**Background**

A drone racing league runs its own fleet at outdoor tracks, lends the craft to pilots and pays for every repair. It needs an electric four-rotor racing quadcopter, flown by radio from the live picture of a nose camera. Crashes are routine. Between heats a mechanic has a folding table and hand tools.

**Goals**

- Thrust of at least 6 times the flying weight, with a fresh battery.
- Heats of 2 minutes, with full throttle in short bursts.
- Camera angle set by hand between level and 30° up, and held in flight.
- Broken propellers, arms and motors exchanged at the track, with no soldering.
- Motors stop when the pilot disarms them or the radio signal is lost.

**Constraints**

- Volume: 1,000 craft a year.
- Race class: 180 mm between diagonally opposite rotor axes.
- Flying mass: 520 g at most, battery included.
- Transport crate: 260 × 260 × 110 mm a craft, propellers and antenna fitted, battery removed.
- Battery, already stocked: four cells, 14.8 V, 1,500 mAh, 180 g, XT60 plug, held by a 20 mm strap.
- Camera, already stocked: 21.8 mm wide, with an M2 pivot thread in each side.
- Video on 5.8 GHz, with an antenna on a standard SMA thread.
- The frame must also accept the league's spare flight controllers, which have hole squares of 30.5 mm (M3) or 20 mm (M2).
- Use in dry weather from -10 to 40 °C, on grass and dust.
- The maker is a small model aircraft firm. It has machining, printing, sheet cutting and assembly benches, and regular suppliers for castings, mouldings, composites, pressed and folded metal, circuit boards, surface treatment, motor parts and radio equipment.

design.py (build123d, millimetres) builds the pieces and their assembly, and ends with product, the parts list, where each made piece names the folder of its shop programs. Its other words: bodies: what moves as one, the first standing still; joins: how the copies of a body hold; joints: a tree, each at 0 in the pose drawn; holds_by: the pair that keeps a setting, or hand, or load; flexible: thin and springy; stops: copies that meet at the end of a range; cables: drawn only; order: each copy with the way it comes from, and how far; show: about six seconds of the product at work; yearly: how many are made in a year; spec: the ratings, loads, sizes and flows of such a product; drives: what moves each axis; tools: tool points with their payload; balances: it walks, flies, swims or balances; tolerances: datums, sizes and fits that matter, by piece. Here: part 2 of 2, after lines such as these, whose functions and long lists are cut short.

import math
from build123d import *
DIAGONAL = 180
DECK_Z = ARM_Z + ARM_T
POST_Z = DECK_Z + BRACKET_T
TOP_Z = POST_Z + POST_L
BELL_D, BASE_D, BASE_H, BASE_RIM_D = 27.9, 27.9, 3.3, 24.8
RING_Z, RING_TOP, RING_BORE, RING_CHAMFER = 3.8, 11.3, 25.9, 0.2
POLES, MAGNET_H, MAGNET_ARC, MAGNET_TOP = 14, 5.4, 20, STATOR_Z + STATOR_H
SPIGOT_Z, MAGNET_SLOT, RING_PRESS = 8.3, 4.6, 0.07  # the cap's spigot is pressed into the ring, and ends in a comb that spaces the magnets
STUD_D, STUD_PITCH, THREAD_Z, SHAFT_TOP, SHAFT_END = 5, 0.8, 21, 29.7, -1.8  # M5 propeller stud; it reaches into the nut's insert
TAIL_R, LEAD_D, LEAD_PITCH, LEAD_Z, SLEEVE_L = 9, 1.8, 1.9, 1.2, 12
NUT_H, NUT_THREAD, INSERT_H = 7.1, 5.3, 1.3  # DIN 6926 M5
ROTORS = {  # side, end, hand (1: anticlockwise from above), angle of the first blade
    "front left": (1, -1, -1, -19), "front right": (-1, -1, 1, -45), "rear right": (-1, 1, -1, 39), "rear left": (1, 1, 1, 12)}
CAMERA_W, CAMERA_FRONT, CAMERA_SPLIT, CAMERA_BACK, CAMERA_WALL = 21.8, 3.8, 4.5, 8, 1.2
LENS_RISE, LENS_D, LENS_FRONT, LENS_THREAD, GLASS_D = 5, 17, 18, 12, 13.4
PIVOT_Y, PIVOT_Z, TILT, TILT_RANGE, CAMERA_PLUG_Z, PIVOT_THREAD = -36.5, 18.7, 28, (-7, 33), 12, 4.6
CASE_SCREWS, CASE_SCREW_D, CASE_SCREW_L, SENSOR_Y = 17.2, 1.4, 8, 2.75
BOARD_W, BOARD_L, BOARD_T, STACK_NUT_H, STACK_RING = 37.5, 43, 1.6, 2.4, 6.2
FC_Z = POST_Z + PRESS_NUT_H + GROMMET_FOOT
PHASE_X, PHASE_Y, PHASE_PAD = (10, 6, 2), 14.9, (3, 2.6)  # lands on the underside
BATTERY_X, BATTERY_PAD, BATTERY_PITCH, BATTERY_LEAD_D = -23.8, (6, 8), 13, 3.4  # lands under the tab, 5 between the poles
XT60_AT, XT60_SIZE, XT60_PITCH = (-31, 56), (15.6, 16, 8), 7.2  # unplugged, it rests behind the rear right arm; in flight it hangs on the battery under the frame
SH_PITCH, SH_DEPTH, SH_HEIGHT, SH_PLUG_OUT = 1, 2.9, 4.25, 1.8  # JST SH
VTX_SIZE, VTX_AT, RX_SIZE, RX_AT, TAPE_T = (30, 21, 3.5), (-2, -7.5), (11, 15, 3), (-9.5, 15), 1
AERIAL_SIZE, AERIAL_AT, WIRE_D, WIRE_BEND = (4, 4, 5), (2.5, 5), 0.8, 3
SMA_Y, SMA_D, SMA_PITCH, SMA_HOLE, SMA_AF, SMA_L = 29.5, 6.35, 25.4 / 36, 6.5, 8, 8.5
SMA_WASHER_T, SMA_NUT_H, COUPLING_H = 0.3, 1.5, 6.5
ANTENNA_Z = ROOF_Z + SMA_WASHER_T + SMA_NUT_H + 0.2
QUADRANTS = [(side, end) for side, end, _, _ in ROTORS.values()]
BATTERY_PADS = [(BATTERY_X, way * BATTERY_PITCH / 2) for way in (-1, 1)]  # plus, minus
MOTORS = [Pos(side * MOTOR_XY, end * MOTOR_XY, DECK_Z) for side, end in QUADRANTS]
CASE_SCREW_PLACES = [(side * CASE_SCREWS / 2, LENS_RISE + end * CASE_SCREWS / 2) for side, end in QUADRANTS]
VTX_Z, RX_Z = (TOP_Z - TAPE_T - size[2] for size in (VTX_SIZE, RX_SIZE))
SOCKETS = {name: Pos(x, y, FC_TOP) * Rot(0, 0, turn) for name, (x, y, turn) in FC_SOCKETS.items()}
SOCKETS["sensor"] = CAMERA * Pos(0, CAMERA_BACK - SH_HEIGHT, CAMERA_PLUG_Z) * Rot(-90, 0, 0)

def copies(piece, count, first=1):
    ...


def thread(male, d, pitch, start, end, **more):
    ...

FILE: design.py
def lens_thread(male):
    return thread(male, LENS_THREAD, 0.5, (0, -8.5, LENS_RISE), (0, -2.6, LENS_RISE))


def bought(name, material, finish, grams, *threads):
    return {"bought": name, "material": material, "finish": finish, "grams": grams, **({"threads": list(threads)} if threads else {})}


def rotor_parts(number):
    """The names of one rotor's copies."""
    hands = [hand for _, _, hand, _ in ROTORS.values()]
    hand = hands[number - 1]
    nth = hands[:number].count(hand)
    shaft, propeller, colour = ("Right-hand", "Anticlockwise", "Silver") if hand > 0 else ("Left-hand", "Clockwise", "Black")
    return {"shaft": f"{shaft} shaft-{nth}", "propeller": f"{propeller} propeller-{nth}", "nut": [f"{colour} lock nut-{nth}", f"{colour} nut insert-{nth}"],
            "magnets": copies("Magnet", POLES, POLES * (number - 1) + 1),
            "inner": copies("Bearing inner ring", 2, 2 * number - 1), "outer": copies("Bearing outer ring", 2, 2 * number - 1)}


def rotor_body(number):
    parts = rotor_parts(number)
    return [parts["shaft"], f"Bell cap-{number}", f"Rotor ring-{number}", *parts["magnets"], f"Balancing putty-{number}", *parts["inner"],
            f"Thrust washer-{number}", f"Shaft clip-{number}", parts["propeller"], *parts["nut"]]


def motor_joins(number):
    """The shaft slides into its bearings by hand; its step bears on the upper inner ring, and washer and clip on the lower one."""
    parts = rotor_parts(number)
    return [[f"Stator core-{number}", f"Motor base-{number}", "glue"], [parts["shaft"], f"Bell cap-{number}", "press"], [f"Rotor ring-{number}", f"Bell cap-{number}", "press"],
            *[[outer, f"Motor base-{number}", "glue"] for outer in parts["outer"]], *[[magnet, f"Rotor ring-{number}", "glue"] for magnet in parts["magnets"]],
            [f"Balancing putty-{number}", f"Rotor ring-{number}", "glue"], [f"Shaft clip-{number}", parts["shaft"], "snap"]]


def put(names, way=None, travel=40):
    return {"put": [names] if isinstance(names, str) else names, **({"from": list(way), "travel": travel} if way else {})}


UP, DOWN, AFT, FORE, LEFT, RIGHT = (0, 0, 1), (0, 0, -1), (0, 1, 0), (0, -1, 0), (1, 0, 0), (-1, 0, 0)


def motor_steps(number):
    parts = rotor_parts(number)
    lower, upper = zip(parts["outer"], parts["inner"])
    return [{"group": f"bell {number}", "steps": [put(f"Bell cap-{number}"), put(parts["shaft"], DOWN), put(f"Rotor ring-{number}", DOWN), put(parts["magnets"], DOWN),
                                                 put(f"Balancing putty-{number}", DOWN)]},  # on the balancing machine
            {"group": f"motor {number}", "steps": [
                put(f"Motor base-{number}"), put(list(lower), DOWN), put(list(upper), UP), put([f"Stator core-{number}", f"Stator windings-{number}"], UP),
                put(f"@bell {number}", UP), put(f"Thrust washer-{number}", DOWN), put(f"Shaft clip-{number}", (-1, 0, 0), 20)]}]


def cable(d, colour, *points):
    """points: (place, direction or None), on the frame unless a body is named third."""
    return {"d": d, "finish": f"{colour} rubber",
            "through": [[body[0] if body else "frame", [round(v, 2) for v in at], *([[round(v, 3) for v in way]] if way else [])] for at, way, *body in points]}


def motor_lead(side, end, lane):
    """Lane -1 lies next to the stack screw, lane 1 next to the standoff."""
    def on_arm(along, height):
        across = lane * LEAD_PITCH
        return (along - across) / math.sqrt(2), (along + across) / math.sqrt(2), height
    inward, lying, soldered, pad = (-0.707, -0.707, 0), DECK_Z + LEAD_Z, FC_Z - LEAD_D / 2 - 0.4, PHASE_X[lane + 1]
    on_bracket, track = POST_Z + LEAD_D / 2 + 0.1, 22 + lane * LEAD_PITCH
    points = [(on_arm(DIAGONAL / 2 - TAIL_R - 0.5, lying), inward), (on_arm(DIAGONAL / 2 - BASE_D / 2 - SLEEVE_L - 1, lying), inward),
              ((31 - lane * 1.05, 29.5 + lane * 1.7, lying + 0.3), (-0.8, -0.6, 0.08)), ((21.5, track + 2, on_bracket), (-0.93, -0.36, 0.03)),
              ((14.5 - lane * 0.7, track, on_bracket), (-0.95, -0.3 + lane * 0.15, 0)), ((pad, PHASE_Y, soldered), (-0.35, -0.92, 0.2))]
    return cable(LEAD_D, "black", *[((side * x, end * y, z), (side * u, end * v, w)) for (x, y, z), (u, v, w) in points])


def battery_lead(pad, colour, way):
    """From its land under the board aft, over the rear right arm and its motor leads, and down to the plug; way -1 is the outer one."""
    soldered, track = FC_Z - BATTERY_LEAD_D / 2, XT60_AT[0] + 1.5 + way * (BATTERY_LEAD_D / 2 + 0.2)
    return cable(BATTERY_LEAD_D, colour, ((*pad, soldered), (-0.6 + 0.2 * way, 1, 0)), ((track, 17, soldered + 0.6), (0, 1, 0.06)), ((track, 33, soldered + 1), AFT),
                 ((XT60_AT[0] + way * XT60_PITCH / 2, XT60_AT[1], XT60_SIZE[2] / 2), AFT))


def contact(socket, way, ways):
    """Where one wire leaves a plug."""
    return tuple((SOCKETS[socket] * Pos((way - (ways - 1) / 2) * SH_PITCH, 0, SH_HEIGHT + SH_PLUG_OUT)).position)


def roof_lead(socket, colours, loop, end):
    """Wires side by side from a plug, through a service loop that lets the top plate rise 40, and up into the rear of a unit under that plate."""
    x, y, z = end
    path = [*loop, ((x, y + 0.5, z - 2 * WIRE_BEND), AFT)]
    leads = []
    for way, colour in enumerate(colours):
        across = ((len(colours) - 1) / 2 - way) * SH_PITCH
        leads.append(cable(WIRE_D, colour, (contact(socket, way, len(colours)), UP), *[(Vector(at) + Vector(heading).cross(Vector(UP)) * across, heading) for at, heading in path],
                           ((x + across, y + 0.5 + WIRE_BEND, z - WIRE_BEND), UP), ((x + across, y, z), FORE)))
    return leads


def signal_leads():
    leads = roof_lead("video", ("red", "black", "yellow", "black", "white"),
                      [((-9, 0, 24.4), LEFT), ((-7.5, 0, 24.5), LEFT), ((-2.5, -5, 26), FORE), ((-2.5, -8, 27), FORE), ((2.5, -13, 28), LEFT), ((7.5, -8, 28), AFT)],
                      (4.5, VTX_AT[1] + VTX_SIZE[1] / 2, VTX_Z + VTX_SIZE[2] / 2))
    leads += roof_lead("receiver", ("red", "black", "green", "white"),
                       [((-7, 13.5, 24.9), FORE), ((-6.5, 1, 28.5), FORE), ((-11, -3.5, 29), RIGHT), ((-15.5, 1, 29), AFT), ((-13.5, 13, 28.5), AFT)],
                       (-12.5, RX_AT[1] + RX_SIZE[1] / 2, RX_Z + RX_SIZE[2] / 2))
    for way, colour in enumerate(("red", "black", "yellow")):
        start, end = contact("sensor", way, 3), contact("camera", way, 3)
        leads.append(cable(WIRE_D, colour, (start, CAMERA_REAR, "camera"), ((start[0] + 0.5, -13, 21), (0.1, 1, -0.1)), ((4.2, -8.3 - way, 21.5), (1, 0, 0.15)),
                           ((end[0], end[1] + WIRE_BEND, end[2] + WIRE_BEND), FORE), (end, DOWN)))
    return leads


CARBON = {"material": "phenolic laminate", "finish": "#2b2d2f plastic"}
GOLD, RED, ORANGE, IVORY = "gold", "#c8281e plastic", "#ff8530 plastic", "#e8e0c0 plastic"
STATOR, CAMERA_UNIT, WHIP = "wound stator 2205, 12 teeth, 2300 KV, 27 A", "FPV camera 21.8 mm, 5 V 0.5 W, M12 lens", "5.8 GHz sleeve dipole antenna, SMA"
LEFT_NUT, RIGHT_NUT = "flanged nylon-insert lock nut M5, left-hand", "flanged nylon-insert lock nut M5"
NUMBERS = range(1, len(ROTORS) + 1)
CAMERA_PARTS = ["Camera case-1", "Camera back-1", "Camera sensor board-1", "Camera socket-1", "Lens barrel-1", "Lens glass-1", *copies("Camera case screw", 4)]
FC_PARTS = ["USB socket-1", "Spare socket-1", "Filter capacitor-1", "Capacitor-1", "Video socket-1", "Receiver socket-1", "Camera lead socket-1"]
CAMERA_REAR = (0, math.cos(math.radians(TILT)), -math.sin(math.radians(TILT)))


def spin(turns, **more):
    return {**{name: hand * 360 * turns for name, (_, _, hand, _) in ROTORS.items()}, **more}


product = {
    "name": "180 mm racing quadcopter",
    "yearly": 1000,
    "pieces": {
        "Lower plate": {"folder": "lower_plate", **CARBON},
        "Arm": {"folder": "arm", **CARBON, "finish": "#1c1d20 plastic"},
        "Controller bracket": {"folder": "bracket", **CARBON},
        "Top plate": {"folder": "top_plate", **CARBON},
        "Camera plate": {"folder": "camera_plate", **CARBON, "finish": "#1c1d20 plastic"},
        "Standoff": {"folder": "standoff", "material": "aluminium 6061-T6", "finish": "#1450c8 anodised"},
        "Battery pad": {"folder": "battery_pad", "material": "rubber EPDM", "finish": "black rubber"},
        "Motor base": {"folder": "motor_base", "material": "aluminium 6061-T6", "finish": "#c82846 anodised"},
        "Bell cap": {"folder": "bell_cap", "material": "aluminium 7075-T6", "finish": "black anodised"},
        "Rotor ring": {"folder": "rotor_ring", "material": "mild steel S235", "finish": "black paint"},
        "Left-hand shaft": {"folder": "shaft_left", "material": "stainless steel 420", "finish": "stainless steel"},
        "Right-hand shaft": {"folder": "shaft_right", "material": "stainless steel 420", "finish": "stainless steel"},
        "Clockwise propeller": {"folder": "propeller_clockwise", "material": "PC", "finish": ORANGE},
        "Anticlockwise propeller": {"folder": "propeller_anticlockwise", "material": "PC", "finish": ORANGE},
        "Flight controller": {"folder": "flight_controller", "material": "FR4", "finish": "black plastic"},
        # The M3 screws go in with medium thread locker, which is not drawn
        "Top screw": {"bought": "ISO7380 M3x8", "finish": "blackened steel"},
        "Frame screw": {"bought": "ISO7380 M3x12", "finish": "blackened steel"},
        "Stack screw": {"bought": "ISO7380 M3x16", "finish": "blackened steel"},
        "Motor screw": {"bought": "ISO7380 M3x8", "finish": "blackened steel"},
        "Motor washer": bought("shim ring 3 x 6 x 1, steel, DIN 988", "steel", "blackened steel", 0.16),
        "Pivot screw": bought("button head socket screw M2 x 6, with nylon thread lock patch", "steel", "blackened steel", 0.2, thread(True, 2, 0.4, 0, -6)),
        "Press nut": {"bought": "CLINCH M3", "finish": "zinc steel"},
        "Stack nut": bought("self-locking nylon hexagon nut M3, undersize thread", "PA6", "black plastic", 0.06, thread(False, 3, 0.5, 0, STACK_NUT_H)),
        "Damping ring": bought("flight controller grommet M3 for a 4 mm hole, silicone, 30 Shore A", "silicone", "black rubber", 0.07),
        "Camera plate strip": bought("self-adhesive rubber strip 2 x 1, 9 long", "rubber EPDM", "black rubber", 0.02),
        "Stator core": bought(STATOR, "electrical steel M270-35A", "#5f7d64 paint", 7),
        "Stator windings": bought(STATOR, "copper", "copper", 4),
        "Magnet": bought("arc magnet N52, 4.2 x 5.4 x 1.6, nickel plated", "neodymium", "nickel", 0.27),
        "Balancing putty": bought("two-part epoxy balancing putty", "resin", "blue plastic", 0.003),
        "Bearing outer ring": {"bought": "BEARING 683"},
        "Bearing inner ring": {"bought": "BEARING 683"},
        "Thrust washer": bought("brass shim washer 3 x 4.6 x 0.3", "brass", "brass", 0.03),
        "Shaft clip": {"bought": "DIN6799 2.3"},
        "Lead sleeve": {**bought("heat-shrink sleeve 6 mm, 12 long", "polyolefin rubber", "black rubber", 0.1), "flexible": True},  # cross-linked polyolefin
        "Black lock nut": bought(LEFT_NUT, "steel", "blackened steel", 2, thread(False, STUD_D, STUD_PITCH, 0, NUT_THREAD, left=True)),
        "Black nut insert": bought(LEFT_NUT, "PA6", "dark grey plastic", 0.02),
        "Silver lock nut": bought(RIGHT_NUT, "steel", "nickel", 2, thread(False, STUD_D, STUD_PITCH, 0, NUT_THREAD)),
        "Silver nut insert": bought(RIGHT_NUT, "PA6", "white plastic", 0.02),
        "Capacitor": bought("electrolytic capacitor 470 uF 35 V, low ESR, surface mount, 10 x 10.5", "aluminium", "aluminium", 1.4),
        "Battery plug": bought("XT60 battery plug, 60 A, 180 A in bursts", "PA6", "black plastic", 3.5),
        "USB socket": bought("micro USB B socket, surface mount", "stainless steel", "nickel", 0.3),
        "Spare socket": bought("JST SH socket SM04B-SRSS-TB", "PA6", IVORY, 0.1),
        "Filter capacitor": bought("electrolytic capacitor 47 uF 10 V, surface mount, 6.3 x 3", "aluminium", "aluminium", 0.2),
        "Video socket": bought("JST SH socket BM05B-SRSS-TB", "PA6", IVORY, 0.1),
        "Video plug": bought("JST SH plug SHR-05V", "PA6", "white plastic", 0.06),
        "Receiver socket": bought("JST SH socket BM04B-SRSS-TB", "PA6", IVORY, 0.1),
        "Receiver plug": bought("JST SH plug SHR-04V", "PA6", "white plastic", 0.06),
        "Camera lead socket": bought("JST SH socket BM03B-SRSS-TB", "PA6", IVORY, 0.08),
        "Camera lead plug": bought("JST SH plug SHR-03V", "PA6", "white plastic", 0.05),
        "Receiver": bought("2.4 GHz radio receiver with ceramic aerial, 5 V 0.3 W, sleeved", "FR4", "black plastic", 1.5),
        "Receiver tape": bought("double-sided foam tape, 1 mm", "foam", "dark grey rubber", 0.05),
        "Video transmitter": bought("5.8 GHz video transmitter, 5 V 1.75 W, sleeved", "FR4", "black plastic", 3),
        "Transmitter tape": bought("double-sided foam tape, 1 mm", "foam", "dark grey rubber", 0.1),
        "Camera case": bought(CAMERA_UNIT, "ABS", "#e0302a plastic", 2, *[thread(False, 2, 0.4, (way * CAMERA_W / 2, 0, 0), (way * (CAMERA_W / 2 - PIVOT_THREAD), 0, 0)) for way in (1, -1)],
                              *[thread(False, CASE_SCREW_D, 0.3, (x, SENSOR_Y, z), (x, SENSOR_Y - 4.5, z)) for x, z in CASE_SCREW_PLACES], lens_thread(False)),
        "Camera case screw": bought(CAMERA_UNIT, "steel", "nickel", 0.08, thread(True, CASE_SCREW_D, 0.3, 0, -CASE_SCREW_L)),
        "Camera back": bought(CAMERA_UNIT, "ABS", "#e0302a plastic", 0.8),
        "Camera sensor board": bought(CAMERA_UNIT, "FR4", "green plastic", 1.8),
        "Camera socket": bought(CAMERA_UNIT, "PA6", IVORY, 0.1),
        "Lens barrel": bought(CAMERA_UNIT, "aluminium", "black anodised", 4.5, lens_thread(True)),
        "Lens glass": bought(CAMERA_UNIT, "glass", "#141c50 plastic", 0.8),
        "SMA socket": bought("SMA bulkhead socket, right angle, with pigtail", "brass", GOLD, 3, thread(True, SMA_D, SMA_PITCH, 0, SMA_L)),
        "SMA washer": bought("SMA lock washer", "brass", GOLD, 0.06),
        "SMA nut": bought("SMA panel nut 1/4-36", "brass", GOLD, 0.3, thread(False, SMA_D, SMA_PITCH, 0, SMA_NUT_H)),
        "Antenna nut": bought(WHIP, "brass", GOLD, 2, thread(False, SMA_D, SMA_PITCH, 0, TOP_Z + SMA_L - ANTENNA_Z)),
        "Antenna dipole": bought(WHIP, "copper", "copper", 2),
        "Antenna sheath": bought(WHIP, "PVC", "#c8321e plastic", 0.5),
        "Antenna cap": bought(WHIP, "PVC", RED, 0.4),
    },
    "bodies": {
        "frame": ["Lower plate-1"],
        **{f"{name} rotor": rotor_body(number) for number, name in zip(NUMBERS, ROTORS)},
        "camera": [*CAMERA_PARTS, *copies("Pivot screw", 2), "Camera lead plug-2"],
    },
    "joins": [
        *[join for number in NUMBERS for join in motor_joins(number)],
        *[[nut, "Controller bracket-1", "press"] for nut in copies("Press nut", 4)],  # their shanks are knurled to bite into laminate
        *[[pad, "Lower plate-1", "glue"] for pad in copies("Battery pad", 2)],
        *[[f"Camera plate strip-{number}", f"Camera plate-{number}", "glue"] for number in (1, 2)],
        *[[part, "Flight controller-1", "solder"] for part in FC_PARTS],
        # The plugs hold by small nibs and their contacts' grip
        *[[f"{lead} plug-1", f"{lead} socket-1", "press"] for lead in ("Video", "Receiver", "Camera lead")],
        ["Camera lead plug-2", "Camera socket-1", "press"], ["Camera socket-1", "Camera sensor board-1", "solder"], ["Lens glass-1", "Lens barrel-1", "glue"],
        ["Receiver tape-1", "Top plate-1", "glue"], ["Receiver-1", "Receiver tape-1", "glue"],
        ["Transmitter tape-1", "Top plate-1", "glue"], ["Video transmitter-1", "Transmitter tape-1", "glue"],
    ],
    "joints": [
        *[{"name": name, "type": "hinge", "on": "frame", "moves": f"{name} rotor", "at": list(motor.position), "axis": UP} for name, motor in zip(ROTORS, MOTORS)],
        {"name": "camera tilt", "type": "hinge", "on": "frame", "moves": "camera", "at": [0, PIVOT_Y, PIVOT_Z], "axis": [-1, 0, 0],
         "range": [end - TILT for end in TILT_RANGE], "holds_by": ["Camera case-1", "Camera plate-1"]},
    ],
    "stops": [{"joint": "camera tilt", "at": end - TILT, "between": [part, "Top plate-1"]} for end, part in zip(TILT_RANGE, ("Camera back-1", "Lens barrel-1"))],
    # 2300 rpm a volt is 4.15 N mm an ampere: 20 A rated, 27 A peak, 34,000 rpm at 14.8 V
    "drives": [{"joint": name, "by": [f"Stator core-{number}", f"Rotor ring-{number}"], "rated": 0.08, "peak": 0.11, "speed": 204000, "brake": False}
               for number, name in zip(NUMBERS, ROTORS)],
    "tools": [{"on": "Lower plate-1", "at": [0, 0, 0], "payload_kg": 0.18}],  # the flight battery with its strap, under the pads
    "balances": True,
    # Rails:   VBAT 14.8 V (16.8 full), 6 A in hover, 80 A rated, 108 A for seconds: battery, XT60, two 14 AWG leads, the board's two heavy planes; 470 uF and an 18 V suppressor at the lands
    #          5 V, 1 A: the board's converter, for camera (0.1 A) and transmitter (0.35 A)
    #          4.5 V: from the 5 V rail or from USB, each through a diode, for the receiver (0.06 A), the spare socket and the regulator
    #          3.3 V, 0.2 A: the regulator, for the five processors, the gyro and the text overlay
    # Motors:  each on three half bridges under the board, with a gate driver and a processor of its own, by three 20 AWG leads; position from the idle phase, braking by the bridges
    # Sensors: gyro and accelerometer on SPI 1, battery voltage on an analogue input, camera by three wires through the overlay to the transmitter
    # Cells:   no fuse, as is usual on racing craft; the flight controller warns of low voltage, and the plug is the isolator
    # Stop:    the radio's arming switch, or loss of signal, reaches UART 1 by the receiver's four wires and ends the four throttle signals
    "cables": [
        *[motor_lead(side, end, lane) for side, end in QUADRANTS for lane in (-1, 0, 1)],
        battery_lead(BATTERY_PADS[0], "red", -1), battery_lead(BATTERY_PADS[1], "black", 1),
        *signal_leads(),
        cable(1.2, "black", ((0, VTX_AT[1] + VTX_SIZE[1] / 2, VTX_Z + 1.7), AFT), ((0, SMA_Y - 5.5, TOP_Z - 4), AFT)),  # coaxial lead to the antenna
    ],
    "order": [
        *[step for number in NUMBERS for step in motor_steps(number)],
        {"group": "bracket", "steps": [put("Controller bracket-1"), put(copies("Press nut", 4), UP)]},
        {"group": "flight controller", "steps": [put("Flight controller-1"), put(FC_PARTS, UP), put(copies("Damping ring", 4), UP)]},
        {"group": "camera", "steps": [put(CAMERA_PARTS), put("Camera lead plug-2", CAMERA_REAR),
                                      *[put(f"{piece}-{number}", (way, 0, 0)) for number, way in ((1, 1), (2, -1)) for piece in ("Camera plate", "Pivot screw")],
                                      put(copies("Camera plate strip", 2), UP)]},
        {"group": "roof", "steps": [put("Top plate-1"), put("SMA socket-1", DOWN), put("SMA washer-1", UP), put("SMA nut-1", UP),
                                    put(["Transmitter tape-1", "Receiver tape-1"], DOWN), put(["Video transmitter-1", "Receiver-1"], DOWN)]},
        put("Lower plate-1"), *[put(arm, UP) for arm in copies("Arm", 4)], put("@bracket", UP), put(copies("Stack screw", 4), DOWN),
        put(copies("Standoff", 4), UP), put(copies("Frame screw", 4), DOWN),
        put("@flight controller", UP),  # the motor and battery leads are soldered to its underside on the bench; it comes with the four motors still free on their leads
        put(copies("Stack nut", 4), UP),  # turned down until they are flush with the screws' tips
        *[step for number in NUMBERS for step in (put(f"@motor {number}", UP), *[put(copies(piece, 4, 4 * number - 3), DOWN) for piece in ("Motor washer", "Motor screw")])],
        put(copies("Lead sleeve", 4), UP),  # slid over the leads before they are soldered, and shrunk here
        put("Battery plug-1", UP),
        put("@camera", UP),
        put(["Camera lead plug-1", "Video plug-1", "Receiver plug-1"], UP),  # the roof is held above the frame, on its service loops
        put("@roof", UP), put(copies("Top screw", 4), UP),
        put(["Antenna nut-1", "Antenna dipole-1", "Antenna sheath-1", "Antenna cap-1"], UP), put(copies("Battery pad", 2), DOWN),
        *[step for number in NUMBERS for step in (put(rotor_parts(number)["propeller"], UP), put(rotor_parts(number)["nut"], UP))],
    ],
    "show": [
        {"move": {"camera tilt": -TILT}, "seconds": 0.8}, {"move": {"camera tilt": 0}, "seconds": 0.8},
        {"move": spin(1), "seconds": 1.2, "steady": True}, {"move": spin(4), "seconds": 1.4, "steady": True}, {"move": spin(11), "seconds": 2, "steady": True},
    ],
    "tolerances": {  # the press fit that holds the ring on the cap
        piece: {"features": [{"at": [d / 2, 0, (MAGNET_TOP + RING_TOP) / 2], "size": size}]}
        for piece, d, size in (("Bell cap", RING_BORE + RING_PRESS, "h7"), ("Rotor ring", RING_BORE, "H7"))},
    "spec": {
        "grams": 285,
        "volts": 14.8,
        "loads": [{"on": f"Motor base-{number}", "newtons": 8.5, "way": UP} for number in NUMBERS],  # full thrust, at 28,000 rpm and 27 A
    },
}
